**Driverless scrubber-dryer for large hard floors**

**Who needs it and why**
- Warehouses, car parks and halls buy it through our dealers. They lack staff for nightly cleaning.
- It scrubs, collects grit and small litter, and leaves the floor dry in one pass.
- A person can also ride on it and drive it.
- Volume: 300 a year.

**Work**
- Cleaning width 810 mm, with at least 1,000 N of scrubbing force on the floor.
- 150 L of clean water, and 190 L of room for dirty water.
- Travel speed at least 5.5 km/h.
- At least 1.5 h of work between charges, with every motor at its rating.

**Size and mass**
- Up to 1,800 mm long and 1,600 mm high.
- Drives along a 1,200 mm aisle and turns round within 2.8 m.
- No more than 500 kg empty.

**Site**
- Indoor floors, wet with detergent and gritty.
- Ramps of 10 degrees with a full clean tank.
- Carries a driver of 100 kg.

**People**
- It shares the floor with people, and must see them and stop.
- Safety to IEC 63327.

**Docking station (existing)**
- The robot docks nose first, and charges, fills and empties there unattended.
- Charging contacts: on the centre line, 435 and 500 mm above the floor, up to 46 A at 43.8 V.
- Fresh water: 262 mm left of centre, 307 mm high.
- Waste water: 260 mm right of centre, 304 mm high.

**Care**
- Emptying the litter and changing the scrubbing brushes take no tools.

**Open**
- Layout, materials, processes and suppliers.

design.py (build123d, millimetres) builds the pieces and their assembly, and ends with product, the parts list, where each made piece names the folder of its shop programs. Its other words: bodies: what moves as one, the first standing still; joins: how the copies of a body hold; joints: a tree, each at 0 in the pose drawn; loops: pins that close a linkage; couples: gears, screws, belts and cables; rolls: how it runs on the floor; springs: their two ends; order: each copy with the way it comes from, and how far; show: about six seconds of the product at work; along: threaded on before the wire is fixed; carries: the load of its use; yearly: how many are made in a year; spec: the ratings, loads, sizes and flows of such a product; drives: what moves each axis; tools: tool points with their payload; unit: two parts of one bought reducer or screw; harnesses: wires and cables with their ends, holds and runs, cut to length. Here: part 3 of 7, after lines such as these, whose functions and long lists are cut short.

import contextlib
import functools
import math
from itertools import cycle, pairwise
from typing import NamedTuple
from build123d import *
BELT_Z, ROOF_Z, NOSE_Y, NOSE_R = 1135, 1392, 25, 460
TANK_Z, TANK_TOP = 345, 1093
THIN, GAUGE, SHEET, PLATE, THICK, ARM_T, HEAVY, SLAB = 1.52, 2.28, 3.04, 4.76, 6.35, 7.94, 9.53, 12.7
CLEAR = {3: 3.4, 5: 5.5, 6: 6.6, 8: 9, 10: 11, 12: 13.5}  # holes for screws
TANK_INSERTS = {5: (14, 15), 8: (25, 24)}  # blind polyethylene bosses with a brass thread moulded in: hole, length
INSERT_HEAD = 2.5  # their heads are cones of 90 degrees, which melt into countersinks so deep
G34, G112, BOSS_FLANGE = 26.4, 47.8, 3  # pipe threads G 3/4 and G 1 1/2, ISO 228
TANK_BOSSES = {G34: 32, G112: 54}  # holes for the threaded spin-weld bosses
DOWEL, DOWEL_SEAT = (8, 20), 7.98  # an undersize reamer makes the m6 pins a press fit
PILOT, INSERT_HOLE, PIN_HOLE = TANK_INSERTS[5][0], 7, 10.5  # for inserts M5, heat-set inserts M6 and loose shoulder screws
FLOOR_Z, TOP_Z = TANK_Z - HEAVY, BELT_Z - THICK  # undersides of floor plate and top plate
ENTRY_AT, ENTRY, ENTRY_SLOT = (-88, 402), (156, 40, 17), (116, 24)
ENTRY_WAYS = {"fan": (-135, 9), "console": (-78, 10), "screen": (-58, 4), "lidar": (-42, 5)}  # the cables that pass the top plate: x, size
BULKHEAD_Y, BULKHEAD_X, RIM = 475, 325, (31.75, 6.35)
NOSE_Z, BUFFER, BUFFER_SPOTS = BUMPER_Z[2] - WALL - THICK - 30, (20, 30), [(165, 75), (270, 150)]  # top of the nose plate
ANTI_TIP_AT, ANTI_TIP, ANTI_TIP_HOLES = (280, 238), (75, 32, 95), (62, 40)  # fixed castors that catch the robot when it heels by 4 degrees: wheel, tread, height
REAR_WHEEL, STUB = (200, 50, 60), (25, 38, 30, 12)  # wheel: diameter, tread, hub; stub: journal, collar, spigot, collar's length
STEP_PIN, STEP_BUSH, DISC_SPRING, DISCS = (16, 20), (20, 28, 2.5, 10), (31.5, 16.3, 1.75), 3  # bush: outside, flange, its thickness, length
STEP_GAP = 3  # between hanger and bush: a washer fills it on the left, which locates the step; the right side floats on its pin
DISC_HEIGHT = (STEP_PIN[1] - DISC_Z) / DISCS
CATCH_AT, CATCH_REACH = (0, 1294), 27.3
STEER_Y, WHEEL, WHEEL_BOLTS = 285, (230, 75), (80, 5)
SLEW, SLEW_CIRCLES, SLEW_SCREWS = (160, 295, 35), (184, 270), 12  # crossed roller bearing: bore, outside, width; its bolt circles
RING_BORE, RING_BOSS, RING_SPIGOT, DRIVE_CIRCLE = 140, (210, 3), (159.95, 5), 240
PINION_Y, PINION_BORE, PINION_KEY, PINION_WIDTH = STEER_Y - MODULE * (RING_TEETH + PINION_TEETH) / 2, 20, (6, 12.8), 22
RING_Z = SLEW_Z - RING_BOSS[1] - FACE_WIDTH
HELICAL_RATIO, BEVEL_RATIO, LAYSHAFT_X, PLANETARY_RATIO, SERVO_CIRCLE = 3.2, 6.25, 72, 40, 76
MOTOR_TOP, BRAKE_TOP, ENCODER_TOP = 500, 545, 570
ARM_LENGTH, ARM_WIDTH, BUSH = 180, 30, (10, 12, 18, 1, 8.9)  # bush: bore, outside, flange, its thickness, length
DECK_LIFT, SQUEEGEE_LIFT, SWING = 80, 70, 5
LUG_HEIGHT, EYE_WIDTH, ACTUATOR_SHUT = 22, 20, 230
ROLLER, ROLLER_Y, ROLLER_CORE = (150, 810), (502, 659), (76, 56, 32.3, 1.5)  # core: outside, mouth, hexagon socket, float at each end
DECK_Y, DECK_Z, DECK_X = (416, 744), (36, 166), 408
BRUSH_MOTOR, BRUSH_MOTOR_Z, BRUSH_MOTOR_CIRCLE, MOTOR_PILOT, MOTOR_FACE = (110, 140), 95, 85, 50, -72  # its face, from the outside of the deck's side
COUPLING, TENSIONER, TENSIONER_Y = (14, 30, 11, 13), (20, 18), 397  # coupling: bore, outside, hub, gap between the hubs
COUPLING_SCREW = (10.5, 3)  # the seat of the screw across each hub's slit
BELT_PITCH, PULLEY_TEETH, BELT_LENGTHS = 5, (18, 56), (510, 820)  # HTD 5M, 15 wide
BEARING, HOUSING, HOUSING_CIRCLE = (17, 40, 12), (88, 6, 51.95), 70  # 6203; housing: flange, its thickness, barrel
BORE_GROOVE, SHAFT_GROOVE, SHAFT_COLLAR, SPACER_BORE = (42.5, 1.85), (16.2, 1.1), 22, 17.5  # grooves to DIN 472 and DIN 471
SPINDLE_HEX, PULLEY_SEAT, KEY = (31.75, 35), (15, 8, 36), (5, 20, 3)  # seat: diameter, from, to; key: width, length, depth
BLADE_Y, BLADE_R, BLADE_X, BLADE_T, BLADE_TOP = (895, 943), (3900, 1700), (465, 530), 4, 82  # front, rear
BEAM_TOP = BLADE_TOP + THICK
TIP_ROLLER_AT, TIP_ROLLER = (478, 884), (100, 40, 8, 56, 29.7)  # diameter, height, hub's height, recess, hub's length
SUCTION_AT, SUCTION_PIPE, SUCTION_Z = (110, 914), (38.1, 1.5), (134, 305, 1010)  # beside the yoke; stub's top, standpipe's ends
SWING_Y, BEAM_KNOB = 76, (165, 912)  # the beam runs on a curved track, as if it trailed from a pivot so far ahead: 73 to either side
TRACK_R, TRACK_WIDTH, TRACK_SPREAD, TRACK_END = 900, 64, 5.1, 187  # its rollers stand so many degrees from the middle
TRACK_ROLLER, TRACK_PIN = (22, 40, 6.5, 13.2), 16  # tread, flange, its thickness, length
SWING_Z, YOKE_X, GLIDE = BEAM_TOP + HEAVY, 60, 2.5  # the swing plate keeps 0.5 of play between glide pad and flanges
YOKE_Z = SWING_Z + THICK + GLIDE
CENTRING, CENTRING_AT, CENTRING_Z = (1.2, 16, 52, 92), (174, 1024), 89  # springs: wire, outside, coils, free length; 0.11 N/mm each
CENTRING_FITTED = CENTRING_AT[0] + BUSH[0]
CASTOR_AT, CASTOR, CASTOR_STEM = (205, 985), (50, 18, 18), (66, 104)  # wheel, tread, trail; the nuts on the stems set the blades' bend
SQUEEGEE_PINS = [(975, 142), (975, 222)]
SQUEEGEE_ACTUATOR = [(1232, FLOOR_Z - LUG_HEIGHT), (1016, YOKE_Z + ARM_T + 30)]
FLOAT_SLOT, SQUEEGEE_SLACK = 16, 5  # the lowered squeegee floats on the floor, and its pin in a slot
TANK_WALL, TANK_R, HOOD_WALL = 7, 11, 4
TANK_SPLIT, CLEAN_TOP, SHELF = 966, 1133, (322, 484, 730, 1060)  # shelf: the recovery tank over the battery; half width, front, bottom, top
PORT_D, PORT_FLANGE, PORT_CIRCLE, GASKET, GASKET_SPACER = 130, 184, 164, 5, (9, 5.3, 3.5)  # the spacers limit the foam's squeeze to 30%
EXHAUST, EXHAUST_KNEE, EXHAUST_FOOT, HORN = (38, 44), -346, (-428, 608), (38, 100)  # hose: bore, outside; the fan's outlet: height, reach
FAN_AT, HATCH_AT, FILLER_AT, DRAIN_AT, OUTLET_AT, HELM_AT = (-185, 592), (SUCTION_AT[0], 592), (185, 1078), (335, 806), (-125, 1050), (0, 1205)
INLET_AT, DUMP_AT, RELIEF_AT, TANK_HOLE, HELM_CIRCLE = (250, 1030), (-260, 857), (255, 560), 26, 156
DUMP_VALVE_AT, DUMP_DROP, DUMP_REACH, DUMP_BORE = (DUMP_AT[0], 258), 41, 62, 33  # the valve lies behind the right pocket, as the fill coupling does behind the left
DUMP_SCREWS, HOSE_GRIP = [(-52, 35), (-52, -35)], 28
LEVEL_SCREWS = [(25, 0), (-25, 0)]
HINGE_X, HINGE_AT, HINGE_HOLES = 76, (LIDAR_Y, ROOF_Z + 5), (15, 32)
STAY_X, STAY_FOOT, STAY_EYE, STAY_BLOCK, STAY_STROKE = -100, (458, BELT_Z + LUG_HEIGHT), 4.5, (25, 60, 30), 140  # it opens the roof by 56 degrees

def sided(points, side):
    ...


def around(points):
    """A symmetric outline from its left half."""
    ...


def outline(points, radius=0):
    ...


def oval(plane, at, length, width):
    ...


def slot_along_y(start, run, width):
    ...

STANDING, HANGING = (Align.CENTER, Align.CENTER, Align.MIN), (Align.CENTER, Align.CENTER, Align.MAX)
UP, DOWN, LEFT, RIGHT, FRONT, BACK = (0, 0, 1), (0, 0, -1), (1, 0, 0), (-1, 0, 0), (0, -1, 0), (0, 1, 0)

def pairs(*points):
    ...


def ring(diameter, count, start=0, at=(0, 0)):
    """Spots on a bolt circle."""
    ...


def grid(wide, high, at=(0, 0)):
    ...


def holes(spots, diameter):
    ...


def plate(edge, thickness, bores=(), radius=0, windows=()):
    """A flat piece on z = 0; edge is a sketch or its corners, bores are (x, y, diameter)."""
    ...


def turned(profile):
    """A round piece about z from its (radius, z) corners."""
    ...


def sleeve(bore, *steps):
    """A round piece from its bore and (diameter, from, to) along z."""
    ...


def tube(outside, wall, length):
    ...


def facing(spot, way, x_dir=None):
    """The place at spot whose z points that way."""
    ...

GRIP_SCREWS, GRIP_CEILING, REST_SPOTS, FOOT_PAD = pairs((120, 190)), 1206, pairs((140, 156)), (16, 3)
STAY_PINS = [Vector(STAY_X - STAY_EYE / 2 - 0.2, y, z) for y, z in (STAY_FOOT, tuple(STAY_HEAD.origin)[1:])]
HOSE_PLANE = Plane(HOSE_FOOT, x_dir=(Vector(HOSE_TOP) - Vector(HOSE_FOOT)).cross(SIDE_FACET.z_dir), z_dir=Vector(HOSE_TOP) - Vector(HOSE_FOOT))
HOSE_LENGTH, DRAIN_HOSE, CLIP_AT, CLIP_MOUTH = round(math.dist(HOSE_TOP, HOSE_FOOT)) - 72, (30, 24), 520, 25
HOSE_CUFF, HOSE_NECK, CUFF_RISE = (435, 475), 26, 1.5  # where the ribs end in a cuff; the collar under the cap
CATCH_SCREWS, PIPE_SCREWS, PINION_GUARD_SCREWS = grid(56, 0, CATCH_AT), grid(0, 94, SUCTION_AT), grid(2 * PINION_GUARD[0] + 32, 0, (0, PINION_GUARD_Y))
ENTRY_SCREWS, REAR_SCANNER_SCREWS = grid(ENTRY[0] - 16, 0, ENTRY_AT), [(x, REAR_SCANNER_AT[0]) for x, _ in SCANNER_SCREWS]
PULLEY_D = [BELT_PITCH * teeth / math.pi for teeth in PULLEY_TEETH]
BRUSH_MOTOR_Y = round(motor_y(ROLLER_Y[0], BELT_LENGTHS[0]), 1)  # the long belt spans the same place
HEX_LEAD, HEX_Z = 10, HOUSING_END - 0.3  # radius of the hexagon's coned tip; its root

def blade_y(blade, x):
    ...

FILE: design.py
def make_squeegee_top():
    """Ears behind the rear blade carry the tip rollers and the castors."""
    inner, outer, front = 440, 504, 850
    with BuildSketch() as edge:
        with BuildLine():
            ThreePointArc([(u, blade_y(0, u) - BLADE_T) for u in (-inner, 0, inner)])
            ThreePointArc([(u, blade_y(1, u)) for u in (-outer, 0, outer)])
            for side in (1, -1):
                Polyline(sided([(inner, blade_y(0, inner) - BLADE_T), (outer - 20, front), (outer, front), (outer, blade_y(1, outer))], side))
        make_face()
        for x, y in pairs(TIP_ROLLER_AT, CASTOR_AT):
            add(slot_along_y((x, y), blade_y(1, x) - y, 32))
    return plate(edge.sketch, THICK, [(*SUCTION_AT, SUCTION_PIPE[0] - 2 * SUCTION_PIPE[1]), *holes(pairs(CASTOR_AT), CLEAR[8]), *holes(pairs(TIP_ROLLER_AT), 8)])


def make_knob_pad():
    return plate(around([(15, -18), (15, 18)]), HEAVY, [(0, 0, 6)], 3)


def make_suction_stub():
    return tube(*SUCTION_PIPE, SUCTION_Z[0] - BEAM_TOP)


def make_standpipe():
    return tube(*SUCTION_PIPE, SUCTION_Z[2] - SUCTION_Z[1])


def make_standpipe_flange():
    return plate(slot_along_y((SUCTION_AT[0], SUCTION_AT[1] - 30), 60, 56), SHEET, [(*SUCTION_AT, SUCTION_PIPE[0] + 0.3), *holes(PIPE_SCREWS, CLEAR[6])])


def tip_roller_profiles():
    d, height, hub, recess, length = TIP_ROLLER
    outside = [(12, 0), (12, hub), (d / 2 - 2, hub), (d / 2, hub + 2), (d / 2, height - 2), (d / 2 - 2, height)]
    return outside, [(5.1, 0), (5.1, length), (recess / 2, length), (recess / 2, height - 1), (recess / 2 + 1, height)]


def make_tip_roller():
    outside, bore = tip_roller_profiles()
    return turned(outside + bore[::-1])


def track(width, half_angle):
    with BuildSketch() as slot:
        with BuildLine(mode=Mode.PRIVATE) as path:
            CenterArc((0, SWING_Y), TRACK_R, 90 - half_angle, 2 * half_angle)
        SlotArc(path.edge(), width)
    return slot.sketch


TRACK_SPOTS, CENTRING_POST = pairs(*ring(2 * TRACK_R, 1, 90 - TRACK_SPREAD, (0, SWING_Y))), (0, CENTRING_AT[1])


def make_swing_plate():
    """In a turn the blades' drag takes it outward, under the brushes' path; a wall or a post pushes it aside by a tip roller. The slot's ends stop it."""
    with BuildSketch() as edge:
        add(track(TRACK_WIDTH, 3 * SWING))
        Rectangle(2 * TRACK_END, 3 * TRACK_R, mode=Mode.INTERSECT)
        for (x, y), reach in ((BEAM_KNOB, -16), (CENTRING_AT, 13)):  # arms to the beam's knobs, tails for the springs
            inner, root = x - abs(reach), SWING_Y + TRACK_R - 16
            add([outline(sided([(inner, root), (inner, y + reach), (TRACK_END, y + reach), (TRACK_END, root)], side)) for side in (1, -1)])
        fillet(edge.vertices(), 4)
    return plate(edge.sketch, THICK, holes(pairs(BEAM_KNOB), CLEAR[6]) + holes(pairs(CENTRING_AT), 8), windows=[track(TRACK_ROLLER[0] + 0.4, TRACK_SPREAD + SWING)])


def track_roller_profile():
    tread, flange, thickness, length = TRACK_ROLLER
    return [(flange / 2, 0), (flange / 2, thickness), (tread / 2, thickness), (tread / 2, length - 0.5), (tread / 2 - 0.5, length)]


def make_track_roller():
    bore = BUSH[0] / 2 + 0.1
    return turned([(bore, 0), *track_roller_profile(), (bore, TRACK_ROLLER[3])])


def make_centring_spring():
    wire, outside, *_ = CENTRING
    eye = outside / 2 - wire
    with BuildPart() as spring:
        add(sleeve(2 * eye, (outside, 2 * eye, CENTRING_FITTED - 2 * eye)))
        with BuildSketch(Plane.XZ):
            for middle, root in ((eye, 2 * eye + wire / 2), (CENTRING_FITTED - eye, CENTRING_FITTED - 2 * eye - wire / 2)):
                with Locations((0, root)):
                    Rectangle(outside - wire, wire / 2)
                with Locations((0, middle)):
                    Circle(outside / 2)
                    Circle(eye, mode=Mode.SUBTRACT)
        extrude(amount=wire)
    return spring.part


def make_glide_pad():
    return plate(track(TRACK_WIDTH - 6, TRACK_SPREAD - 0.6), GLIDE, holes(TRACK_SPOTS, BUSH[0] + 0.3))


def make_yoke_plate():
    """The suction hose and the beam's knobs pass in front of it."""
    (x, y), back = TRACK_SPOTS[0], SQUEEGEE_ACTUATOR[1][0] + 24
    edge = around([(x + 20, y - 24), (x + 20, y + 24), (YOKE_X + 2, y + 37), (26, back)])
    return plate(edge, ARM_T, holes([*TRACK_SPOTS, CENTRING_POST], 8), 6)


def make_yoke_ear():
    (y, _), (_, high), foot = *SQUEEGEE_PINS, YOKE_Z + ARM_T
    return plate([(y - 20, foot), (y + 34, foot), (y + 16, high + 8), (y + 8, high + 16), (y - 12, high + 16)], SLAB, holes(SQUEEGEE_PINS, 8))


FLOAT_WAY = (Vector(0, *SQUEEGEE_ACTUATOR[1]) - Vector(0, *SQUEEGEE_ACTUATOR[0])).normalized()


def make_slotted_lug():
    (y, z), foot = SQUEEGEE_ACTUATOR[1], YOKE_Z + ARM_T
    with BuildSketch() as slot:
        SlotCenterPoint((y + FLOAT_WAY.Y * FLOAT_SLOT / 2, z + FLOAT_WAY.Z * FLOAT_SLOT / 2), (y, z), BUSH[0] + 0.3)
    return plate([(y - 30, foot), (y + 16, foot), (y + 16, z + 6), (y + 8, z + 14), (y - 6, z + 14), (y - 30, z - 8)], SHEET, windows=[slot.sketch])


# ---- Tank ports
def make_port_gasket():
    return plate(oval(Plane.XY, (0, 0), PORT_FLANGE, PORT_FLANGE), GASKET, [(0, 0, PORT_D), *holes(ring(PORT_CIRCLE, 4, 45), GASKET_SPACER[0] + 0.5)])


# ---- Electric units: where they sit, and their sockets
class Unit(NamedTuple):
    plane: Plane
    spots: list
    case: tuple  # width, height, depth
    screws: list
    sockets: dict  # plug, the way out, place along that face, depth (on the front: x and y); studs stand on the front, and their leads leave that way
    fins: int = 0


PANEL, EAR, COLLAR = Plane((0, BULKHEAD_Y, 0), x_dir=LEFT, z_dir=FRONT), 4, 4
UNDERSIDE = Plane((0, 0, FLOOR_Z), x_dir=RIGHT, z_dir=DOWN)
TOP, FOOT, FACE = BACK, FRONT, UP  # the sides of a unit
UNITS = {
    "Fuse switch": Unit(PANEL, [(240, 630)], (76, 130, 85), grid(56, 146),
                        {"in": ("ferrule", FOOT, 0, 62), "out": ("studs", TOP, 0, 30), "tap": ("Mini-Fit 2x1", RIGHT, 50, 72)}),
    "Contactor": Unit(PANEL, [(232, 822)], (90, 90, 62), grid(54, 106), {"in": ("studs", FOOT, 8, -28), "out": ("studs", RIGHT, -28, 8),
                                                                         "coil": ("Micro-Fit 2x2", FACE, 20, 22)}),
    "Fuse bar": Unit(PANEL, [(-70, 830)], (400, 56, 45), grid(260, 72), {
        "in": ("studs", LEFT, 145, 0), "traction": ("studs", TOP, 100, 10), "fan": ("XT60", TOP, -20, 30),
        "1": ("screw", FOOT, 180, 20), "2": ("screw", FOOT, -175, 20), "3": ("screw", FOOT, -90, 20)}),
    "Motor drive": Unit(PANEL, [(110, 670), (-245, 670), (-160, 670)], (60, 100, 40), grid(46, 116)[::3],
                        {"power": ("screw", TOP, 0, 20), "motor": ("M23 8", FOOT, 0, 24), "can": ("JST XH 3", FACE, 0, -35)}, 5),
    "Converter": Unit(PANEL, [(20, 670)], (64, 120, 100), grid(50, 136)[::3], {
        "in": ("Mini-Fit 2x1", LEFT, 20, 72), "computer": ("Mini-Fit 2x1", TOP, 12, 80), "relay": ("Mini-Fit 2x1", FOOT, 0, 80),
        "remote": ("JST XH 2", TOP, -18, 66)}, 4),
    "Safety relay": Unit(PANEL, [(-55, 650)], (56, 100, 100), grid(42, 116)[::3], {
        "power": ("pluggable 3.81 2", FOOT, 0, 80), "stops": ("pluggable 3.81 8", TOP, 0, 58), "board": ("Mini-Fit 2x1", TOP, 12, 86),
        "coil": ("pluggable 3.81 4", FACE, 0, 30), "bumper": ("pluggable 3.81 11", FACE, 0, -28), "drive": ("Micro-Fit 2x3", TOP, -14, 86),
        "pedal": ("Micro-Fit 2x2", FOOT, 0, 35), "speed": ("Micro-Fit 2x4", FACE, 0, 2), "can": ("JST XH 3", RIGHT, 30, 72), "rear": ("JST XH 4", RIGHT, -35, 72)}),
    "Traction controller": Unit(PANEL, [(0, 1010)], (140, 110, 50), grid(116, 126), {
        "power": ("studs", FOOT, 30, -40), "motor": ("ferrule", FACE, 0, 0), "signal": ("Micro-Fit 2x5", FACE, 0, 35), "can": ("JST XH 3", FACE, -45, -35),
        "enable": ("Micro-Fit 2x3", FACE, -48, 8)}),
    "Computer": Unit(PANEL, [(190, 1010)], (170, 150, 55), grid(140, 166), {
        "power": ("pluggable 5.08 2", FACE, -60, -60), "can": ("JST XH 3", FACE, -25, -60), "scanner": ("RJ45", FACE, 60, -60), "lidar": ("RJ45", FACE, -60, 60),
        "screen": ("USB-C", FACE, -20, 60), "camera 1": ("USB-C", FACE, 20, 60), "camera 2": ("USB-C", FACE, 60, 60)}, 15),
    "Solution pump": Unit(UNDERSIDE, [(-OUTLET_AT[0], 760)], (60, 130, 62), grid(44, 146), {"in": ("fitting", TOP, 0, 38), "power": ("Deutsch 4", RIGHT, 20, 42)}),
    "Fill coupling": Unit(UNDERSIDE, [(-262, 245)], (56, 64, 48), grid(40, 80)[::3], {"dock": ("nozzle", FOOT, 0, 28), "out": ("fitting", TOP, 12, 28)}),
}
MOUTHS = {"ferrule": (40, 12), "screw": (16, 8), "XT60": (16, 8.5), "SB175": (55, 26), "M23": (24, 24), "nozzle": (26, 26), "RJ45": (12, 9), "USB-C": (9, 3.4),
          "fitting": (8, 8),
          "Mini-Fit": (10, 6), "Micro-Fit": (13, 7), "JST": (10, 6), "pluggable": (24, 11), "Deutsch": (20, 16)}
STUD_PITCH = 26
BOARD, BOARD_AT, BOARD_SCREWS, BOARD_RISE = (150, 100, 1.6), (-200, 1010), grid(140, 90) + grid(0, 90), 10
BOARD_CORNER, BOARD_PLUGS = 3, {"J1": (56, -33), "J2": (22, -33), "J3": (-20, -33), "J4": (-44, -33), "J5": (-22, 36), "J6": (-48, 36), "J7": (64, 10),
                                "J8": (52, 36), "J9": (-66, -10), "J10": (22, 36), "J11": (-66, 20)}


def unit_holes(plane):
    spots = [(at[0] + x, at[1] + y, 5) for unit in UNITS.values() if unit.plane is plane for at in unit.spots for x, y in unit.screws]
    return spots + [(BOARD_AT[0] + x, BOARD_AT[1] + y, 3) for x, y in BOARD_SCREWS if plane is PANEL]


def socket_place(name, socket):
    """The middle of a socket's mouth in its unit; z points out."""
    (wide, high, deep), (_, way, u, v) = UNITS[name].case, UNITS[name].sockets[socket]
    spot = (u, v, deep) if way[2] else (u, way[1] * high / 2, v) if way[1] else (way[0] * wide / 2, u, v)
    return facing(Vector(spot) + Vector(way) * COLLAR, way, BACK if way[0] else LEFT)


def stud_spots(name, socket):
    """The seats of a pair of M8 terminal studs, plus first."""
    _, way, x, y = UNITS[name].sockets[socket]
    return [(*p, UNITS[name].case[2] + COLLAR) for p in grid(STUD_PITCH * abs(way[1]), STUD_PITCH * abs(way[0]), (x, y))]


def socket(plug, place):
    """The collar round a socket's mouth."""
    kind, *sizes = plug.split()
    wide, high = MOUTHS[kind]
    wide = max(wide, round(float(sizes[0]) * int(sizes[1])) + 2) if kind == "pluggable" else wide
    return plate(oval(Plane.XY, (0, 0), wide + 5, high + 5), COLLAR, windows=[oval(Plane.XY, (0, 0), wide + 1, high + 1)]).moved(place * Pos(0, 0, -COLLAR))


def make_unit(name):
    unit = UNITS[name]
    wide, high, deep = unit.case
    with BuildPart() as case:
        with BuildSketch():
            RectangleRounded(*(max(unit.case[k], 2 * unit.screws[0][k] + 14) for k in (0, 1)), 4)
            with Locations(unit.screws):
                Circle(CLEAR[5] / 2, mode=Mode.SUBTRACT)
        extrude(amount=EAR)
        with BuildSketch():
            RectangleRounded(wide, high, 4)
        extrude(amount=deep)
        chamfer(case.edges().group_by(Axis.Z)[-1], 2)
        if unit.fins:
            with BuildSketch(Plane.XY.offset(deep)):
                with GridLocations(10, 1, unit.fins, 1):
                    Rectangle(6, high - 56)
            extrude(amount=-8, mode=Mode.SUBTRACT)
        for key, (plug, *_) in unit.sockets.items():
            if plug == "studs":
                add([sleeve(0, (18, -COLLAR, 0), (8, 0, 14)).moved(Pos(spot)) for spot in stud_spots(name, key)])
            else:
                add(socket(plug, socket_place(name, key)))
    return case.part


def make_terminal_boot():
    """Covers a stud, its nut and the lug, whose lead leaves along x."""
    with BuildPart() as boot:
        add([sleeve(0, (24, -COLLAR, 17)), plate([(0, -9), (24, -9), (24, 9), (0, 9)], 17 + COLLAR).moved(Pos(0, 0, -COLLAR))])
        add([sleeve(0, (20, -COLLAR, 10), (7.6, 10, 14.5)), plate([(0, -7), (24, -7), (24, 7), (0, 7)], 10 + COLLAR).moved(Pos(0, 0, -COLLAR))], mode=Mode.SUBTRACT)
        add(plate([(7, -7), (24, -7), (24, 7), (7, 7)], 14.5), mode=Mode.SUBTRACT)
    return boot.part


def make_cable_entry():
    """Its halves close round the cables, each in a slit grommet."""
    with BuildPart() as frame:
        with BuildSketch():
            with Locations(ENTRY_AT):
                RectangleRounded(*ENTRY[:2], 6)
        extrude(amount=ENTRY[2])
        for x, y, d in [*holes(ENTRY_SCREWS, CLEAR[5]), *((x, ENTRY_AT[1], d) for x, d in ENTRY_WAYS.values())]:
            with Locations((x, y)):
                Hole(d / 2)
    return frame.part


def make_controller_board():
    return plate(around([(BOARD[0] / 2, -BOARD[1] / 2), (BOARD[0] / 2, BOARD[1] / 2)]), BOARD[2], holes(BOARD_SCREWS, 3.2), BOARD_CORNER)


# ---- Standard parts
CAP_HEADS, HEX_KEYS, NUTS = {3: 5.5, 4: 7, 5: 8.5, 6: 10, 8: 13, 10: 16, 12: 18}, {3: 2.5, 4: 3, 5: 4, 6: 5, 8: 6, 10: 8, 12: 10}, {5: (8, 4.7), 6: (10, 5.2), 8: (13, 6.8)}


def socketed(profile, key, depth):
    """A screw from its outline, tip first, with a hexagon socket in its top."""
    with BuildPart() as screw:
        add(turned([(0, profile[0][1]), *profile, (0, profile[-1][1])]))
        with BuildSketch(Plane.XY.offset(profile[-1][1])):
            RegularPolygon(key / 2, 6, major_radius=False)
        extrude(amount=-depth, mode=Mode.SUBTRACT)
    return screw.part


def shank(d, length, top=0):
    return [(0.4 * d, -length), (d / 2, 0.1 * d - length), (d / 2, top)]


def make_cap_screw(d, length):
    head = CAP_HEADS[d] / 2
    return socketed([*shank(d, length), (head, 0), (head, 0.9 * d), (head - 0.1 * d, d)], HEX_KEYS[d], 0.55 * d)


def make_button_screw(d, length):
    return socketed([*shank(d, length), (0.95 * d, 0), (0.95 * d, 0.08 * d), (0.76 * d, 0.36 * d), (0.4 * d, 0.55 * d)], HEX_KEYS[d - 1], 0.4 * d)


def make_countersunk_screw(d, length):
    return socketed([*shank(d, length, -0.62 * d), (1.12 * d, 0)], round(0.62 * d), 0.4 * d)


def make_set_screw(d, length):
    return socketed(shank(d, length), d / 2, 0.45 * d)


def make_shoulder_screw(d, length):
    """ISO 7379; the shoulder's end lies on z = 0."""
    size, reach, neck, head, high, key = {10: (8, 13, 3.1, 8, 7, 5), 16: (12, 18, 4.6, 12, 11, 8)}[d]
    return socketed([*shank(size, reach, -2.8), (neck, -2.8), (neck, 0), (d / 2, 0), (d / 2, length), (head, length), (head, length + high - 0.6),
                     (head - 0.6, length + high)], key, 0.6 * high)


def make_thumb_screw():
    with BuildPart() as screw:
        add(sleeve(0, (6, -16, 0), (12, 0, 10), (24, 10, 15)))
        chamfer([e for e in screw.edges().filter_by(GeomType.CIRCLE) if e.radius > 10], 0.5)
    return screw.part


def make_dowel():
    with BuildPart() as pin:
        Cylinder(DOWEL[0] / 2 + 0.006, DOWEL[1], align=STANDING)
        chamfer(pin.edges().filter_by(GeomType.CIRCLE), 1)
    return pin.part


def make_nut(d, collar=0, flats=None, height=None):
    flats, height = (flats, height) if flats else NUTS[d]
    with BuildPart() as nut:
        with BuildSketch():
            RegularPolygon(flats / 2, 6, major_radius=False)
        extrude(amount=height)
        if collar:
            with Locations((0, 0, height)):
                Cone(0.47 * flats, 0.4 * flats, collar, align=STANDING)
        Hole(d / 2)
    return nut.part


def make_lock_nut(d):
    return make_nut(d, 0.3 * d)

def make_panel_nut():
    return make_nut(22, flats=27, height=5)


def make_boss_insert():
    return sleeve(6, (INSERT_HOLE, -10, 0))


def make_tank_insert(d):
    """As it is once welded: its tapered shank starts 0.6 oversize, and its head is forced 0.8 into the countersink as it spins."""
    hole, length = TANK_INSERTS[d]
    r = hole / 2 + 0.03
    return turned([(d / 2, 0), (r + INSERT_HEAD, 0), (r, -INSERT_HEAD), (r, 2 - length), (r - 2, -length), (0, -length), (0, 4 - length), (d / 2, 4 - length)])


def make_tank_boss(size):
    return sleeve(size, (TANK_BOSSES[size] + 12, -BOSS_FLANGE, 0), (TANK_BOSSES[size], 0, TANK_WALL))


def make_cable_bushing(d):
    return sleeve(d - 2.4, (d + 1, -HEAVY - 2, -HEAVY), (d, -HEAVY, 0), (d + 4, 0, 1.6))


WASHER = 1.6


def make_washer(d):
    return sleeve(*{5: (5.3, (10, 0, 1)), 6: (6.4, (12, 0, WASHER)), 16: (17, (30, 0, STEP_GAP))}[d])


def make_axle_washer():
    return sleeve(10.5, (30, 0, 2.5))


def make_pinion_washer():
    return sleeve(6.6, (28, 0, 2.5))


def make_spacer(outside, bore, length):
    return sleeve(bore, (outside, 0, length))


def make_foot_pad():
    return sleeve(0, (FOOT_PAD[0], -FOOT_PAD[1], 0))


def make_board_standoff():
    with BuildPart() as post:
        add(make_nut(3, flats=5.5, height=BOARD_RISE))
        with Locations((0, 0, 2)):
            Cylinder(1.5, 7, align=HANGING)
    return post.part


def make_contact_stud():
    return sleeve(0, (6, -30, 0))


def make_bush():
    return sleeve(BUSH[0] + 0.2, (BUSH[2], 0, BUSH[3]), (BUSH[1] + 0.06, BUSH[3], BUSH[4]))  # tight in H7, which leaves 0.14 of play for wet running


def make_step_bush():
    outside, flange, thickness, length = STEP_BUSH
    return sleeve(STEP_PIN[0] + 0.12, (flange, 0, thickness), (outside + 0.04, thickness, length))


def make_disc_spring():
    """Three in series, pressed by 0.8 of their 2.1 of travel, give 2000 N, and 6 N m of friction."""
    (outside, bore, thickness), high = DISC_SPRING, DISC_HEIGHT
    return turned([(outside / 2 - 1, 0), (outside / 2, 0), (outside / 2, thickness), (bore / 2 + 1, high), (bore / 2, high), (bore / 2, high - thickness)])


def make_shaft_seal(shaft, outside, width):
    """Its lip lies at the top."""
    r = shaft / 2
    return turned([(r + 3, 0), (outside / 2 + 0.02, 0), (outside / 2 + 0.02, width), (r + 0.6, width), (r - 0.15, width - 1), (r - 0.15, width - 1.5)])


def make_key(width, length):
    return plate(oval(Plane.XY, (0, 0), length, width), width)


RACEWAY = (22.4, 4, 8)


def make_bearing_inner_ring():
    return sleeve(BEARING[0], (24.4, 0, RACEWAY[1]), RACEWAY, (24.4, RACEWAY[2], BEARING[2]))


def make_bearing_outer_ring():
    with BuildPart() as race:
        add([sleeve(24.5, (BEARING[1], 0, BEARING[2])), sleeve(RACEWAY[0] + 0.1, (26, RACEWAY[1] + 0.05, RACEWAY[2] - 0.05))])
        with Locations((0, 0, 0), (0, 0, BEARING[2])):
            Cylinder(16.4, 0.6, mode=Mode.SUBTRACT)
    return race.part


def circlip(groove, width, thickness):
    """width is negative for a ring in a bore."""
    with BuildPart() as clip:
        with BuildSketch():
            Circle(groove / 2 + max(width, 0))
            Circle(groove / 2 + min(width, 0), mode=Mode.SUBTRACT)
            Rectangle(0.2 * groove, groove, align=(Align.CENTER, Align.MAX), mode=Mode.SUBTRACT)
            with PolarLocations(groove / 2 + width / 2, 2, 252, 72):
                Circle(0.7, mode=Mode.SUBTRACT)
        extrude(amount=thickness)
    return clip.part


def make_shaft_circlip():
    return circlip(SHAFT_GROOVE[0], 2.8, 1)


def make_bore_circlip():
    return circlip(BORE_GROOVE[0], -3.9, 1.75)


def make_star_knob(d, stud):
    with BuildPart() as knob:
        with BuildSketch(Plane.XY.offset(10)) as star:
            Circle(16)
            with PolarLocations(18, 7):
                Circle(4.8, mode=Mode.SUBTRACT)
            fillet(star.vertices(), 1.9)
        extrude(amount=11)
        add(sleeve(0, (d, -stud, 0), (2 * d, 0, 10)))
    return knob.part


def make_rubber_buffer():
    d, high = BUFFER
    return turned([(3, 0), (d / 2, 0), (d / 2, high), (3, high), (3, high + 6), (0, high + 6), (0, 7), (3, 7)])


def make_grommet():
    """The pipe squeezes it by a sixth."""
    return sleeve(36.5, (56, -4, 0), (46, 0, TANK_WALL), (48, TANK_WALL, TANK_WALL + 6))


def hinge_leaf(way, knuckles):
    """The pin lies along x through the origin, the leaf toward way along y."""
    (x, y), drop = HINGE_HOLES, HINGE_AT[1] - ROOF_Z
    with BuildPart() as leaf:
        add(plate(around([(x + 9, way * (drop + 0.5)), (x + 9, way * (y + 8))]), 3, holes(pairs((x, way * y)), CLEAR[5]), 2).moved(Pos(0, 0, -drop)))
        for at, width in knuckles:
            with Locations((at, 0, 0)):
                Cylinder(drop, width, rotation=(0, 90, 0))
            with Locations((at, way * drop, -drop)):
                Box(width, 2 * drop, 3, align=STANDING)
        Cylinder(2.5 - 0.01 * way, 2 * x + 18, rotation=(0, 90, 0), mode=Mode.ADD if way > 0 else Mode.SUBTRACT)
    return leaf.part


def make_fixed_hinge_leaf():
    return hinge_leaf(1, [(18, 12), (-18, 12)])


def make_moving_hinge_leaf():
    return hinge_leaf(-1, [(0, 23.9)])


STAY_SHUT = (STAY_PINS[1] - STAY_PINS[0]).length


def stay_half(steps, hollow_steps=()):
    """Its pin lies along x through the origin."""
    with BuildPart() as half:
        with BuildSketch(Plane.YZ):
            Circle(10)
            Rectangle(6, 22, align=(Align.CENTER, Align.MIN))
            Circle(BUSH[0] / 2 + 0.1, mode=Mode.SUBTRACT)
        extrude(amount=STAY_EYE / 2, both=True)
        add(sleeve(0, *steps))
        if hollow_steps:
            add(sleeve(0, *hollow_steps), mode=Mode.SUBTRACT)
    return half.part


def make_stay_tube():
    stop = 33 + STAY_STROKE
    return stay_half([(13, 22, STAY_SHUT - 29)], [(11.1, 26, stop), (8.1, stop, STAY_SHUT)])


def make_stay_rod():
    return stay_half([(8, 22, STAY_SHUT - 33), (11, STAY_SHUT - 33, STAY_SHUT - 29)])


def make_step_catch():
    """Its poles face +y."""
    with BuildPart() as catch:
        add(plate(around([(36, -10), (36, 10)]), EAR, radius=3))
        with BuildSketch():
            with Locations([(x - CATCH_AT[0], 0) for x, _ in CATCH_SCREWS]):
                SlotOverall(10, CLEAR[5], rotation=90)
        extrude(amount=EAR, mode=Mode.SUBTRACT)
        add(plate(around([(21, -10), (21, CATCH_REACH - 1)]), 16))
        with Locations((0, CATCH_REACH - 1, 3), (0, CATCH_REACH - 1, 13)):
            Box(36, 2, 2)
    return catch.part


# ---- Running gear as bought
def slew_ring(inner, outer, circle):
    with BuildPart() as race:
        add(sleeve(inner, (outer, 0, SLEW[2])))
        with Locations([facing((*p, 0), DOWN) for p in ring(circle, SLEW_SCREWS, 15)]):
            Hole(5) if inner == SLEW[0] else CounterBoreHole(CLEAR[10] / 2, 8.75, SLEW_SINK)
    return race.part


SLEW_SINK, DRIVE_FLANGE, AXLE_Z = 10.8, 12, WHEEL[0] / 2
GEAR_Z, CROWN_X, CROWN_R = (RING_Z - 29, RING_Z - 13), (50, 61.5), 56


def make_slewing_inner_ring():
    return slew_ring(SLEW[0], 227.4, SLEW_CIRCLES[0])


def make_slewing_outer_ring():
    return slew_ring(227.6, SLEW[1], SLEW_CIRCLES[1])


ON_AXLE, ROTOR_R = facing((0, 0, AXLE_Z), LEFT, UP), LAYSHAFT_X / (1 + HELICAL_RATIO)


def hub_shape(play):
    return sleeve(0, (50, -2, 8), (104, 8, 20), (40 + play, 20, CROWN_X[0] - play), (2 * CROWN_R + 10 * play, CROWN_X[0] - play, CROWN_X[1] + 10 * play),
                  (30 + play, CROWN_X[1] + 10 * play, 92 + play))


def layshaft_shape(play):
    foot, wheel = AXLE_Z + CROWN_R - 22, 2 * (LAYSHAFT_X - ROTOR_R) - 0.5
    return sleeve(0, (20 + play, foot - play, GEAR_Z[0] - play), (wheel + 20 * play, GEAR_Z[0] - play, GEAR_Z[1] + play),
                  (20 + play, GEAR_Z[1] + play, RING_Z - 4 + play))


def rotor_shape(play):
    return sleeve(0, (2 * ROTOR_R - 0.5 + 20 * play, GEAR_Z[0] - play, GEAR_Z[1] + play), (20 + play, GEAR_Z[1] + play, RING_Z + 45 - play),
                  (72 + 10 * play, RING_Z + 45 - play, MOTOR_TOP - 45 + play), (17 + play, MOTOR_TOP - 45 + play, ENCODER_TOP - 12 + play))


def make_traction_gearbox():
    """Helical and bevel stage; the steering axis is z."""
    with BuildPart() as case:
        add(sleeve(0, (265, RING_Z - DRIVE_FLANGE, RING_Z), (RING_BORE - 0.1, RING_Z, RING_Z + 6)))
        with BuildSketch(Plane.XY.offset(GEAR_Z[0] - 6)):
            Circle(30)
            with Locations((LAYSHAFT_X, 0)):
                Circle(60)
        extrude(amount=RING_Z - GEAR_Z[0])
        with BuildSketch(Plane.YZ.offset(44)):
            with Locations((0, AXLE_Z)):
                Circle(CROWN_R + 9)
            add(outline(around([(58, AXLE_Z), (36, GEAR_Z[0])])))
        extrude(amount=56)
        add(sleeve(0, (84, 22, 44)).moved(ON_AXLE))
        with Locations(ring(DRIVE_CIRCLE, 4, 45)):
            Cylinder(CLEAR[12] / 2, 3 * RING_Z, mode=Mode.SUBTRACT)
        add([hub_shape(0.1).moved(ON_AXLE), layshaft_shape(0.1).moved(Pos(LAYSHAFT_X, 0)), rotor_shape(0.1)], mode=Mode.SUBTRACT)
    return case.part


def make_traction_motor():
    with BuildPart() as motor:
        add(sleeve(0, (130, RING_Z + 6, MOTOR_TOP)))
        with BuildSketch(Plane.XY.offset(RING_Z + 40)):
            with PolarLocations(65, 24):
                Rectangle(12, 9)
        extrude(amount=MOTOR_TOP - RING_Z - 60, mode=Mode.SUBTRACT)
        add(rotor_shape(0.1), mode=Mode.SUBTRACT)
    return motor.part


def make_traction_brake():
    """With the bay cover off, a hand reaches its release lever."""
    with BuildPart() as brake:
        add(sleeve(17.1, (118, MOTOR_TOP, MOTOR_TOP + 8), (104, MOTOR_TOP + 8, MOTOR_TOP + 16), (118, MOTOR_TOP + 16, BRAKE_TOP)))
        with Locations((0, -58, BRAKE_TOP - 12)):
            Box(24, 16, 16)
        add(sleeve(0, (10, BRAKE_TOP - 4, BRAKE_TOP + 170), (22, BRAKE_TOP + 170, BRAKE_TOP + 215)).moved(Pos(0, -57)))
    return brake.part


def make_traction_encoder():
    with BuildPart() as cap:
        add(sleeve(0, (70, BRAKE_TOP, ENCODER_TOP), (30, ENCODER_TOP, ENCODER_TOP + 15)))
        add(rotor_shape(0.1), mode=Mode.SUBTRACT)
    return cap.part


def make_traction_rotor():
    return rotor_shape(0)


def make_traction_layshaft():
    return layshaft_shape(0)


def make_traction_hub():
    with BuildPart() as hub:
        add(hub_shape(0))
        with Locations([(*p, 8) for p in ring(*WHEEL_BOLTS)]):
            Cylinder(5, 12, align=STANDING, mode=Mode.SUBTRACT)
    return hub.part


def tread(d, width, rim):
    with BuildPart() as tyre:
        add(sleeve(rim, (d, -width / 2, width / 2)))
        fillet([e for e in tyre.edges().filter_by(GeomType.CIRCLE) if e.radius > rim / 2 + 1], 7)
    return tyre.part


def make_drive_wheel_rim():
    half = WHEEL[1] / 2
    with BuildPart() as rim:
        add(turned([(25.05, -2), (82, -2), (85, -half), (92, -half), (92, half), (85, half), (82, 8), (25.05, 8)]))
        with Locations(ring(*WHEEL_BOLTS)):
            Hole(CLEAR[10] / 2)
    return rim.part


def make_drive_wheel_tyre():
    return tread(*WHEEL, 184)


def make_rear_wheel_centre():
    rim, hub = REAR_WHEEL[1] / 2, REAR_WHEEL[2] / 2 - 1
    half = [(26, hub), (31, hub), (35, 5), (80, 5), (83, rim), (89, rim)]
    return turned([*half, *((r, -z) for r, z in half[::-1])])


def make_rear_wheel_tread():
    return tread(*REAR_WHEEL[:2], 178)


def make_rear_wheel_bearings():
    half = REAR_WHEEL[2] / 2
    return sleeve(STUB[0], (34, -half, 1 - half), (51.9, 1 - half, half - 1), (34, half - 1, half))


def make_castor_wheel(d, width, axle):
    with BuildPart() as wheel:
        add(sleeve(axle + 0.1, (d, -width / 2, width / 2)))
        fillet([e for e in wheel.edges().filter_by(GeomType.CIRCLE) if e.radius > axle], 4)
    return wheel.part


def castor_legs(top, half, centre, width, axle):
    """Two legs from the height top down to the axle at (y, z)."""
    y, z = centre
    with BuildPart() as legs:
        with BuildSketch(Plane.YZ.offset(width / 2 + 0.1), Plane.YZ.offset(-width / 2 - 3.1)):
            add(outline([(-half, top), (half, top), (y + axle, z - axle), (y - axle, z - axle)]))
        extrude(amount=3)
        with Locations((0, y, z)):
            Cylinder(axle / 2, width + 8, rotation=(0, 90, 0))
    return legs.part


def make_anti_tip_fork():
    """Hangs from z = 0."""
    d, width, high = ANTI_TIP
    with BuildPart() as fork:
        add(plate(around([(40, -30), (40, 30)]), -EAR, holes(grid(*ANTI_TIP_HOLES), CLEAR[6]), 6))
        add(castor_legs(-EAR, 28, (0, d / 2 - high), width, 12))
    return fork.part


def make_castor_stem():
    foot, top = CASTOR_STEM
    return sleeve(0, (15, foot - 14, foot - 12.1), (10, foot - 12.1, foot - 6), (30, foot - 6, foot), (8, foot, top))


def make_castor_fork():
    (d, width, trail), top = CASTOR, CASTOR_STEM[0] - 12
    with BuildPart() as fork:
        add(sleeve(10.1, (36, top, top + 6)))
        add(castor_legs(top, 12, (trail, d / 2), width, 6))
    return fork.part


SERVO_FLANGE, SERVO_TOP, SERVO_NOSE = 11, 205, RING_Z + PINION_WIDTH - 1 - TANK_Z
SERVO_LEAD = facing((-38, 0, 192), RIGHT)
SERVO_KEY = Plane((PINION_BORE / 2 - 3.5, 0, SERVO_NOSE - PINION_WIDTH / 2), x_dir=UP, z_dir=LEFT)


def make_steering_gearbox():
    with BuildPart() as case:
        add(plate(around([(35, -35), (35, 35)]), SERVO_FLANGE, holes(ring(SERVO_CIRCLE, 4, 45), CLEAR[6]), 6))
        add(sleeve(0, (48, SERVO_NOSE + 3, 0), (58, 0, 80)))
        Cylinder(12.55, 60, align=HANGING, mode=Mode.SUBTRACT)
    return case.part


def make_steering_motor():
    with BuildPart() as motor:
        with BuildSketch(Plane.XY.offset(80)) as frame:
            Rectangle(60, 60, rotation=45)
            chamfer(frame.vertices(), 7)
        extrude(amount=100)
        add([sleeve(0, (54, 180, SERVO_TOP)), sleeve(0, (18, -14, 0)).moved(SERVO_LEAD)])
    return motor.part


def make_steering_shaft():
    end = SERVO_NOSE - PINION_WIDTH + 0.3
    with BuildPart() as shaft:
        add(sleeve(0, (PINION_BORE - 0.02, end, SERVO_NOSE), (25, SERVO_NOSE, -0.1)))
        with Locations((0, 0, end)):
            Cylinder(3, 16, align=STANDING, mode=Mode.SUBTRACT)
        add(make_key(PINION_KEY[0], 18).moved(SERVO_KEY.location), mode=Mode.SUBTRACT)
    return shaft.part


# ---- Deck parts as bought
ACTUATOR_LEAD = facing((-26, 40, 37), RIGHT)


def make_actuator_case():
    """Its pin lies along x through the origin, its rod points along z."""
    with BuildPart() as case:
        with BuildSketch(Plane.YZ):
            with Locations((0, 12)):
                SlotOverall(46, 22, rotation=90)
            Circle(BUSH[0] / 2 + 0.05, mode=Mode.SUBTRACT)
        extrude(amount=EYE_WIDTH / 2, both=True)
        with BuildSketch(Plane.XY.offset(20)):
            add(outline(around([(20.5, -17.5), (20.5, 61)]), 16))
        extrude(amount=35)
        add([sleeve(0, (33, 55, ACTUATOR_SHUT - 22)), sleeve(0, (38, 55, 128)).moved(Pos(0, 40)), sleeve(0, (12, -8, 0)).moved(ACTUATOR_LEAD)])
        with Locations((0, 0, 28)):
            Cylinder(EYE_WIDTH / 2 + 0.05, ACTUATOR_SHUT, align=STANDING, mode=Mode.SUBTRACT)
    return case.part


def make_actuator_rod():
    with BuildPart() as rod:
        add(sleeve(0, (EYE_WIDTH, 30 - ACTUATOR_SHUT, 12)))
        chamfer(rod.edges().sort_by(Axis.Z)[-1], 2)
        Cylinder(BUSH[0] / 2 + 0.05, 2 * EYE_WIDTH, rotation=(0, 90, 0), mode=Mode.SUBTRACT)
    return rod.part


MOTOR_LEAD = facing((BRUSH_MOTOR[0] / 2 + 10, 0, -15), LEFT)


def make_brush_motor():
    """Its face lies on z = 0."""
    with BuildPart() as motor:
        add([sleeve(0, (BRUSH_MOTOR[0], -BRUSH_MOTOR[1], 0)), sleeve(COUPLING[1] + 6, (MOTOR_PILOT, 0, 2.5))])
        chamfer(motor.edges().sort_by(Axis.Z)[0], 6)
        add([sleeve(BRUSH_MOTOR[0] - 8, (BRUSH_MOTOR[0] + 2, z, z + 5)) for z in range(-115, -20, 12)], mode=Mode.SUBTRACT)
        add(sleeve(0, (20, -16, 0)).moved(MOTOR_LEAD))
        with Locations(ring(BRUSH_MOTOR_CIRCLE, 4, 45)):
            Cylinder(3, 14, align=HANGING, mode=Mode.SUBTRACT)
        add(brush_rotor(0.1), mode=Mode.SUBTRACT)
    return motor.part


def brush_rotor(play):
    return sleeve(0, (15 + play, -135 - play, -118 - play), (56 + 10 * play, -118 - play, -20 + play), (15 + play, -20 + play, 0),
                  (COUPLING[0] - 0.02, 0, COUPLING[2]))


def make_brush_rotor():
    return brush_rotor(0)


def spider_outline():
    with BuildSketch() as star:
        with PolarLocations(0, 2, 0, 180):
            Rectangle(COUPLING[1] + 2, 6)
        Circle(COUPLING[0] / 2 + 0.5)
    return star.sketch


HUB_SCREW = facing((*COUPLING_SCREW, (COUPLING[3] + COUPLING[2]) / 2), BACK)


def make_coupling_hub():
    """The coupling's middle lies on z = 0; the jaws are pointed, and find their way in blind."""
    bore, outside, length, gap = COUPLING
    with BuildPart() as hub:
        with BuildSketch(Plane.XY.offset(gap / 2)):
            with Locations(grid(outside / 2, outside / 2)[::3]):
                Rectangle(outside / 2, outside / 2)
            add(spider_outline(), mode=Mode.SUBTRACT)
            Circle(outside / 2, mode=Mode.INTERSECT)
        extrude(amount=1 - gap)
        chamfer(hub.edges().group_by(Axis.Z)[0].filter_by(GeomType.LINE), 2)
        add(sleeve(bore, (outside, gap / 2, gap / 2 + length)))
        with Locations((outside / 4, 0, gap / 2)):
            Box(outside / 2, 1, length, align=STANDING, mode=Mode.SUBTRACT)
        add(sleeve(0, (4, -20, -COUPLING_SCREW[1]), (4.5, -COUPLING_SCREW[1], 0), (7.4, 0, 15)).moved(HUB_SCREW), mode=Mode.SUBTRACT)
    return hub.part


def make_coupling_spider():
    with BuildPart() as spider:
        with BuildSketch():
            add(spider_outline())
            Circle(COUPLING[1] / 2, mode=Mode.INTERSECT)
        extrude(amount=COUPLING[3] / 2, both=True)
    return spider.part


def make_tensioner_stud():
    middle, half = PULLEY_SEAT[1] + PULLEY_HUB / 2, TENSIONER[1] / 2 + 0.1
    return socketed([*shank(8, 16), (8, 0), (8, middle - half), (4, middle - half), (4, middle + half), (7, middle + half), (7, middle + half + 4)], 5, 3)


def make_tensioner_roller():
    middle = PULLEY_SEAT[1] + PULLEY_HUB / 2
    return sleeve(8.1, (TENSIONER[0], middle - TENSIONER[1] / 2, middle + TENSIONER[1] / 2))


def tensioner_z(k):
    """Its height when it lies on the back of that belt's upper strand."""
    run, rise = ROLLER_Y[k] - BRUSH_MOTOR_Y, ROLLER[0] / 2 - BRUSH_MOTOR_Z
    slope = math.atan2(rise, run) + math.asin((PULLEY_D[1] - PULLEY_D[0]) / 2 / math.hypot(run, rise))
    return BRUSH_MOTOR_Z + (TENSIONER_Y - BRUSH_MOTOR_Y) * math.tan(slope) + (PULLEY_D[0] / 2 + BELT_BACK + TENSIONER[0] / 2) / math.cos(slope)


BELT_LAND, BELT_BACK, BELT_WIDTH, PULLEY_HUB = 0.572, 1.168, 15, 20
SET_SCREW_Z = PULLEY_SEAT[2] - 4


def pulley(k, hub):
    tip, (bore, start, _) = PULLEY_D[k] - 2 * BELT_LAND, PULLEY_SEAT
    with BuildPart() as wheel:
        with BuildSketch(Plane.XY.offset(start)):
            Circle(tip / 2)
            with PolarLocations(tip / 2 - 0.6, PULLEY_TEETH[k]):
                Circle(1.55, mode=Mode.SUBTRACT)
        extrude(amount=PULLEY_HUB)
        add([sleeve(0, (tip + 4.6, start, start + 1.5)), sleeve(0, (tip + 4.6, start + PULLEY_HUB - 1.5, start + PULLEY_HUB), (hub, start + PULLEY_HUB, PULLEY_SEAT[2]))])
        Hole(bore / 2)
        with Locations(facing((0, 0, SET_SCREW_Z), BACK)):
            Cylinder(2.5, hub / 2 + 1, align=STANDING, mode=Mode.SUBTRACT)
        Box(bore / 2 + 2.3, KEY[0], 100, align=(Align.MIN, Align.CENTER, Align.CENTER), mode=Mode.SUBTRACT)
    return wheel.part


def make_motor_pulley():
    return pulley(0, 28)


def make_roller_pulley():
    return pulley(1, 40)


def make_belt(k):
    """From the motor's pulley on the origin to the roller's along x."""
    span = math.hypot(ROLLER_Y[k] - BRUSH_MOTOR_Y, BRUSH_MOTOR_Z - ROLLER[0] / 2)
    lean = math.asin((PULLEY_D[1] - PULLEY_D[0]) / 2 / span)
    with BuildPart() as belt:
        with BuildSketch(Plane.XY.offset(PULLEY_SEAT[1] + (PULLEY_HUB - BELT_WIDTH) / 2)):
            for grow, mode in ((BELT_BACK, Mode.ADD), (-BELT_LAND, Mode.SUBTRACT)):
                rims = [(x, d / 2 + grow) for x, d in zip((0, span), PULLEY_D)]
                upper, lower = ([(x - r * math.sin(lean), side * r * math.cos(lean)) for x, r in rims] for side in (1, -1))
                with BuildLine():
                    Line(upper)
                    Line(lower)
                    for a, b, (x, r), way in zip(upper, lower, rims, (-1, 1)):
                        ThreePointArc(a, (x + way * r, 0), b)
                make_face(mode=mode)
        extrude(amount=BELT_WIDTH)
    return belt.part


def make_roller_brush():
    half = ROLLER[1] / 2
    with BuildPart() as brush:
        with BuildSketch():
            with PolarLocations(ROLLER[0] / 4 + 10, 18):
                Rectangle(ROLLER[0] / 2, 9)
            Circle(ROLLER[0] / 2, mode=Mode.INTERSECT)
            Circle(ROLLER_CORE[0] / 2)
        extrude(amount=half, both=True)
        for end in (Plane.XY.offset(half), (-Plane.XY).offset(half)):
            gap = DECK_X + THICK - half
            with BuildSketch(end):
                Circle(ROLLER_CORE[1] / 2)
            extrude(amount=HEX_Z + gap - 3, mode=Mode.SUBTRACT)
            with BuildSketch(end):
                RegularPolygon(ROLLER_CORE[2] / 2, 6, major_radius=False)
            extrude(amount=HEX_Z - SPINDLE_HEX[1] + gap - ROLLER_CORE[3], mode=Mode.SUBTRACT)
    return brush.part


# ---- Plumbing as bought
def ribbed(bore, outside, start, end, pitch):
    """The outer corners of a ribbed hose's wall."""
    count = round((end - start) / pitch)
    return [(r, start + (end - start) * (k + u) / count) for k in range(count) for r, u in ((bore / 2 + 1.2, 0.15), (outside / 2, 0.65))]


CUFF = 25


def make_suction_hose():
    """A stretch hose on a wire helix"""
    bore, length = SUCTION_PIPE[0] / 2, SUCTION_Z[1] - SUCTION_Z[0] + 2 * CUFF
    cuff = [(bore, CUFF), (0.91 * bore, CUFF - 2), (0.91 * bore, 2), (bore, 0), (bore + 3, 0), (bore + 3, CUFF)]  # stretches over its pipe
    return turned([*cuff, *ribbed(2 * bore, 2 * bore + 7, CUFF, length - CUFF, 9), *((r, length - z) for r, z in cuff[::-1])])


ELBOW_DROP, ELBOW_REACH, HOSE_BEND = 48, 52, 42
HOSE_CORNER = HOSE_PLANE.origin - HOSE_PLANE.z_dir * (ELBOW_DROP / HOSE_PLANE.z_dir.Z)
ELBOW_PLACE = facing((*DRAIN_AT, TANK_Z), UP, HOSE_CORNER - Vector(*DRAIN_AT, TANK_Z - ELBOW_DROP))
SPIGOT = facing((0, 0, -ELBOW_DROP), LEFT)


def make_drain_hose():
    bore, outside = DRAIN_HOSE[1] / 2, DRAIN_HOSE[0] / 2
    corners = [HOSE_PLANE.to_local_coords(p) for p in (HOSE_PLANE.origin, HOSE_CORNER, (ELBOW_PLACE * SPIGOT * Pos(0, 0, ELBOW_REACH - 28)).position)]
    with BuildPart() as hose:
        with BuildLine() as path:
            FilletPolyline(corners, radius=HOSE_BEND)
        with BuildSketch():
            Circle(outside)
            Circle(bore, mode=Mode.SUBTRACT)
        sweep(path=path.line)
        add(turned([(bore, 0), (outside, 0), *ribbed(*DRAIN_HOSE[::-1], 0, HOSE_CUFF[0], 11), (outside, HOSE_CUFF[0]), (outside, HOSE_LENGTH), (bore, HOSE_LENGTH)]))
        for span in (HOSE_CUFF, (HOSE_LENGTH - HOSE_NECK, HOSE_LENGTH)):
            add(sleeve(DRAIN_HOSE[1], (DRAIN_HOSE[0] + 2 * CUFF_RISE, *span)))
    return hose.part


def make_drain_cap():
    with BuildPart() as cap:
        add(sleeve(0, (DRAIN_HOSE[1], -20, 0), (38, 0, 10), (55, 10, 26), (50, 26, 30), (55, 30, 56), (51, 56, 59), (55, 59, 70)))
        fillet(cap.edges().sort_by(Axis.Z)[-1], 7)
    return cap.part


STEM_HEX = 20


def pipe_stem(size, flats):
    """The thread and hexagon of a fitting in a tank's boss."""
    with BuildPart() as stem:
        with BuildSketch(Plane.XY.offset(-BOSS_FLANGE)):
            RegularPolygon(flats / 2, 6, major_radius=False)
        extrude(amount=BOSS_FLANGE - STEM_HEX)
        add(sleeve(0, (size, -BOSS_FLANGE, TANK_WALL)))
    return stem.part


def make_relief_valve():
    with BuildPart() as valve:
        add([pipe_stem(G112, 55), sleeve(0, (50, -32, -STEM_HEX))])
        add([sleeve(0, (38, -22, TANK_WALL)), sleeve(10, (38, -32, -26))], mode=Mode.SUBTRACT)
    return valve.part


def tank_elbow(spigot, bore):
    """Its stem screws into a boss in the tank's floor while the elbow stays still"""
    with BuildPart() as elbow:
        add([pipe_stem(G34, 34), sleeve(0, (32, -ELBOW_DROP - 16, -STEM_HEX)), sleeve(0, (spigot, 0, ELBOW_REACH)).moved(SPIGOT)])
        add([sleeve(0, (20, -ELBOW_DROP - 11, 10)), sleeve(0, (bore, 0, ELBOW_REACH)).moved(SPIGOT)], mode=Mode.SUBTRACT)
    return elbow.part


def make_drain_elbow():
    return tank_elbow(DRAIN_HOSE[1], 19)


def make_outlet_elbow():
    return tank_elbow(16, 6)


def make_inlet_elbow():
    return tank_elbow(20, 8)


DUMP_LEAD, LEVEL_LEAD = facing((-86, 34, -10), BACK), facing((0, -24, 18), FRONT)
DUMP_VALVE, DUMP_HOSE_LENGTH = Pos(*DUMP_VALVE_AT, TANK_Z - DUMP_DROP), DUMP_AT[1] - DUMP_VALVE_AT[1] - 2 * (DUMP_REACH - HOSE_GRIP)


def make_dump_elbow():
    spigot = facing((0, 0, -DUMP_DROP), FRONT)
    with BuildPart() as elbow:
        add([pipe_stem(G112, 55), sleeve(0, (50, -DUMP_DROP - 23, -STEM_HEX)), sleeve(0, (EXHAUST[0], 0, DUMP_REACH)).moved(spigot)])
        add([sleeve(0, (40, -DUMP_DROP - 18, 10)), sleeve(0, (DUMP_BORE, 0, DUMP_REACH)).moved(spigot)], mode=Mode.SUBTRACT)
    return elbow.part


def make_dump_hose():
    return sleeve(EXHAUST[0], (EXHAUST[1], 0, DUMP_HOSE_LENGTH))


def make_drain_valve():
    """The dock's drain probe enters its sealed socket through the right pocket; it opens only when docked, and passes 1.8 L/s"""
    axis, foot = facing((0, 0, 0), BACK), DUMP_DROP - HEAVY
    with BuildPart() as valve:
        add(sleeve(0, (50, -58, -30), (60, -30, 30), (EXHAUST[0], 30, DUMP_REACH)).moved(axis))
        add(plate([(-96, -42), (20, -42), (20, 42), (-96, 42)], -EAR, holes(DUMP_SCREWS, CLEAR[5]), 5).moved(Pos(0, 0, foot)))
        add(plate([(-50, -14), (12, -14), (12, 14), (-50, 14)], foot))
        with BuildSketch(Plane.YZ.offset(-36)):
            RectangleRounded(52, 52, 8)
        extrude(amount=-60)
        add(sleeve(0, (11, -8, 0)).moved(DUMP_LEAD))
        add(turned([(0, -58), (23, -58), (19, -50), (19, -20), (DUMP_BORE / 2, -20), (DUMP_BORE / 2, DUMP_REACH), (0, DUMP_REACH)]).moved(axis), mode=Mode.SUBTRACT)
    return valve.part


def make_level_sensor():
    with BuildPart() as sensor:
        add(plate(oval(Plane.XY, (0, 0), 66, 40), FLANGE, holes(LEVEL_SCREWS, CLEAR[5])))
        add([sleeve(0, (TANK_HOLE - 0.5, -10, 0), (34, 0, 30)), sleeve(0, (11, -10, 0)).moved(LEVEL_LEAD)])
    return sensor.part


def make_hose_band(d):
    with BuildPart() as band:
        add(sleeve(d, (d + 1.4, -4.5, 4.5)))
        with Locations((0, d / 2 + 4)):
            Cylinder(3.8, 20, rotation=(0, 90, 0))
    return band.part


FLANGE, FAN_LEAD = 5, facing((0, -54, 120), FRONT)


def port_flange(bore):
    return plate(oval(Plane.XY, (0, 0), PORT_FLANGE, PORT_FLANGE), FLANGE, [(0, 0, bore), *holes(ring(PORT_CIRCLE, 4, 45), CLEAR[5])])


def make_suction_fan():
    horn = facing((0, 0, HORN[0]), RIGHT)
    with BuildPart() as fan:
        add([port_flange(44), sleeve(0, (145, FLANGE, 70), (96, 70, 150)), sleeve(0, (EXHAUST[0], 0, HORN[1])).moved(horn), sleeve(0, (16, -10, 0)).moved(FAN_LEAD)])
        add([sleeve(0, (44, 0, 12), (138, 12, 64)), sleeve(0, (EXHAUST[0] - 3, 0, HORN[1])).moved(horn)], mode=Mode.SUBTRACT)
        with BuildSketch(Plane.XY.offset(150)):
            with PolarLocations(30, 12):
                SlotOverall(24, 5)
        extrude(amount=-6, mode=Mode.SUBTRACT)
    return fan.part


EXHAUST_CUFF = Plane((FAN_AT[0] - HORN[1] + 22, FAN_AT[1], SHELF[3] + GASKET_SPACER[2] + HORN[0]), x_dir=UP, z_dir=RIGHT)


def make_exhaust_hose():
    """Leads the damp air past the electrics to under the floor plate"""
    x, y, z = EXHAUST_CUFF.origin
    with BuildPart() as hose:
        with BuildLine() as path:
            FilletPolyline((x, y, z), (EXHAUST_KNEE, y, z), (*EXHAUST_FOOT, FLOOR_Z - 10), radius=45)
        with BuildSketch(EXHAUST_CUFF):
            Circle(EXHAUST[1] / 2)
            Circle(EXHAUST[0] / 2, mode=Mode.SUBTRACT)
        sweep(path=path.line)
    return hose.part


def make_float_cage():
    with BuildPart() as cage:
        add(turned([(0, -130), (42, -130), (42, 0), (39, 0), (39, -127), (0, -127)]))
        with BuildSketch(Plane.XY.offset(-15)):
            with PolarLocations(40, 10):
                Rectangle(14, 16)
        extrude(amount=-100, mode=Mode.SUBTRACT)
    return cage.part


def make_float_ball():
    with BuildPart() as ball:
        with Locations((0, 0, -92)):
            Sphere(35)
    return ball.part
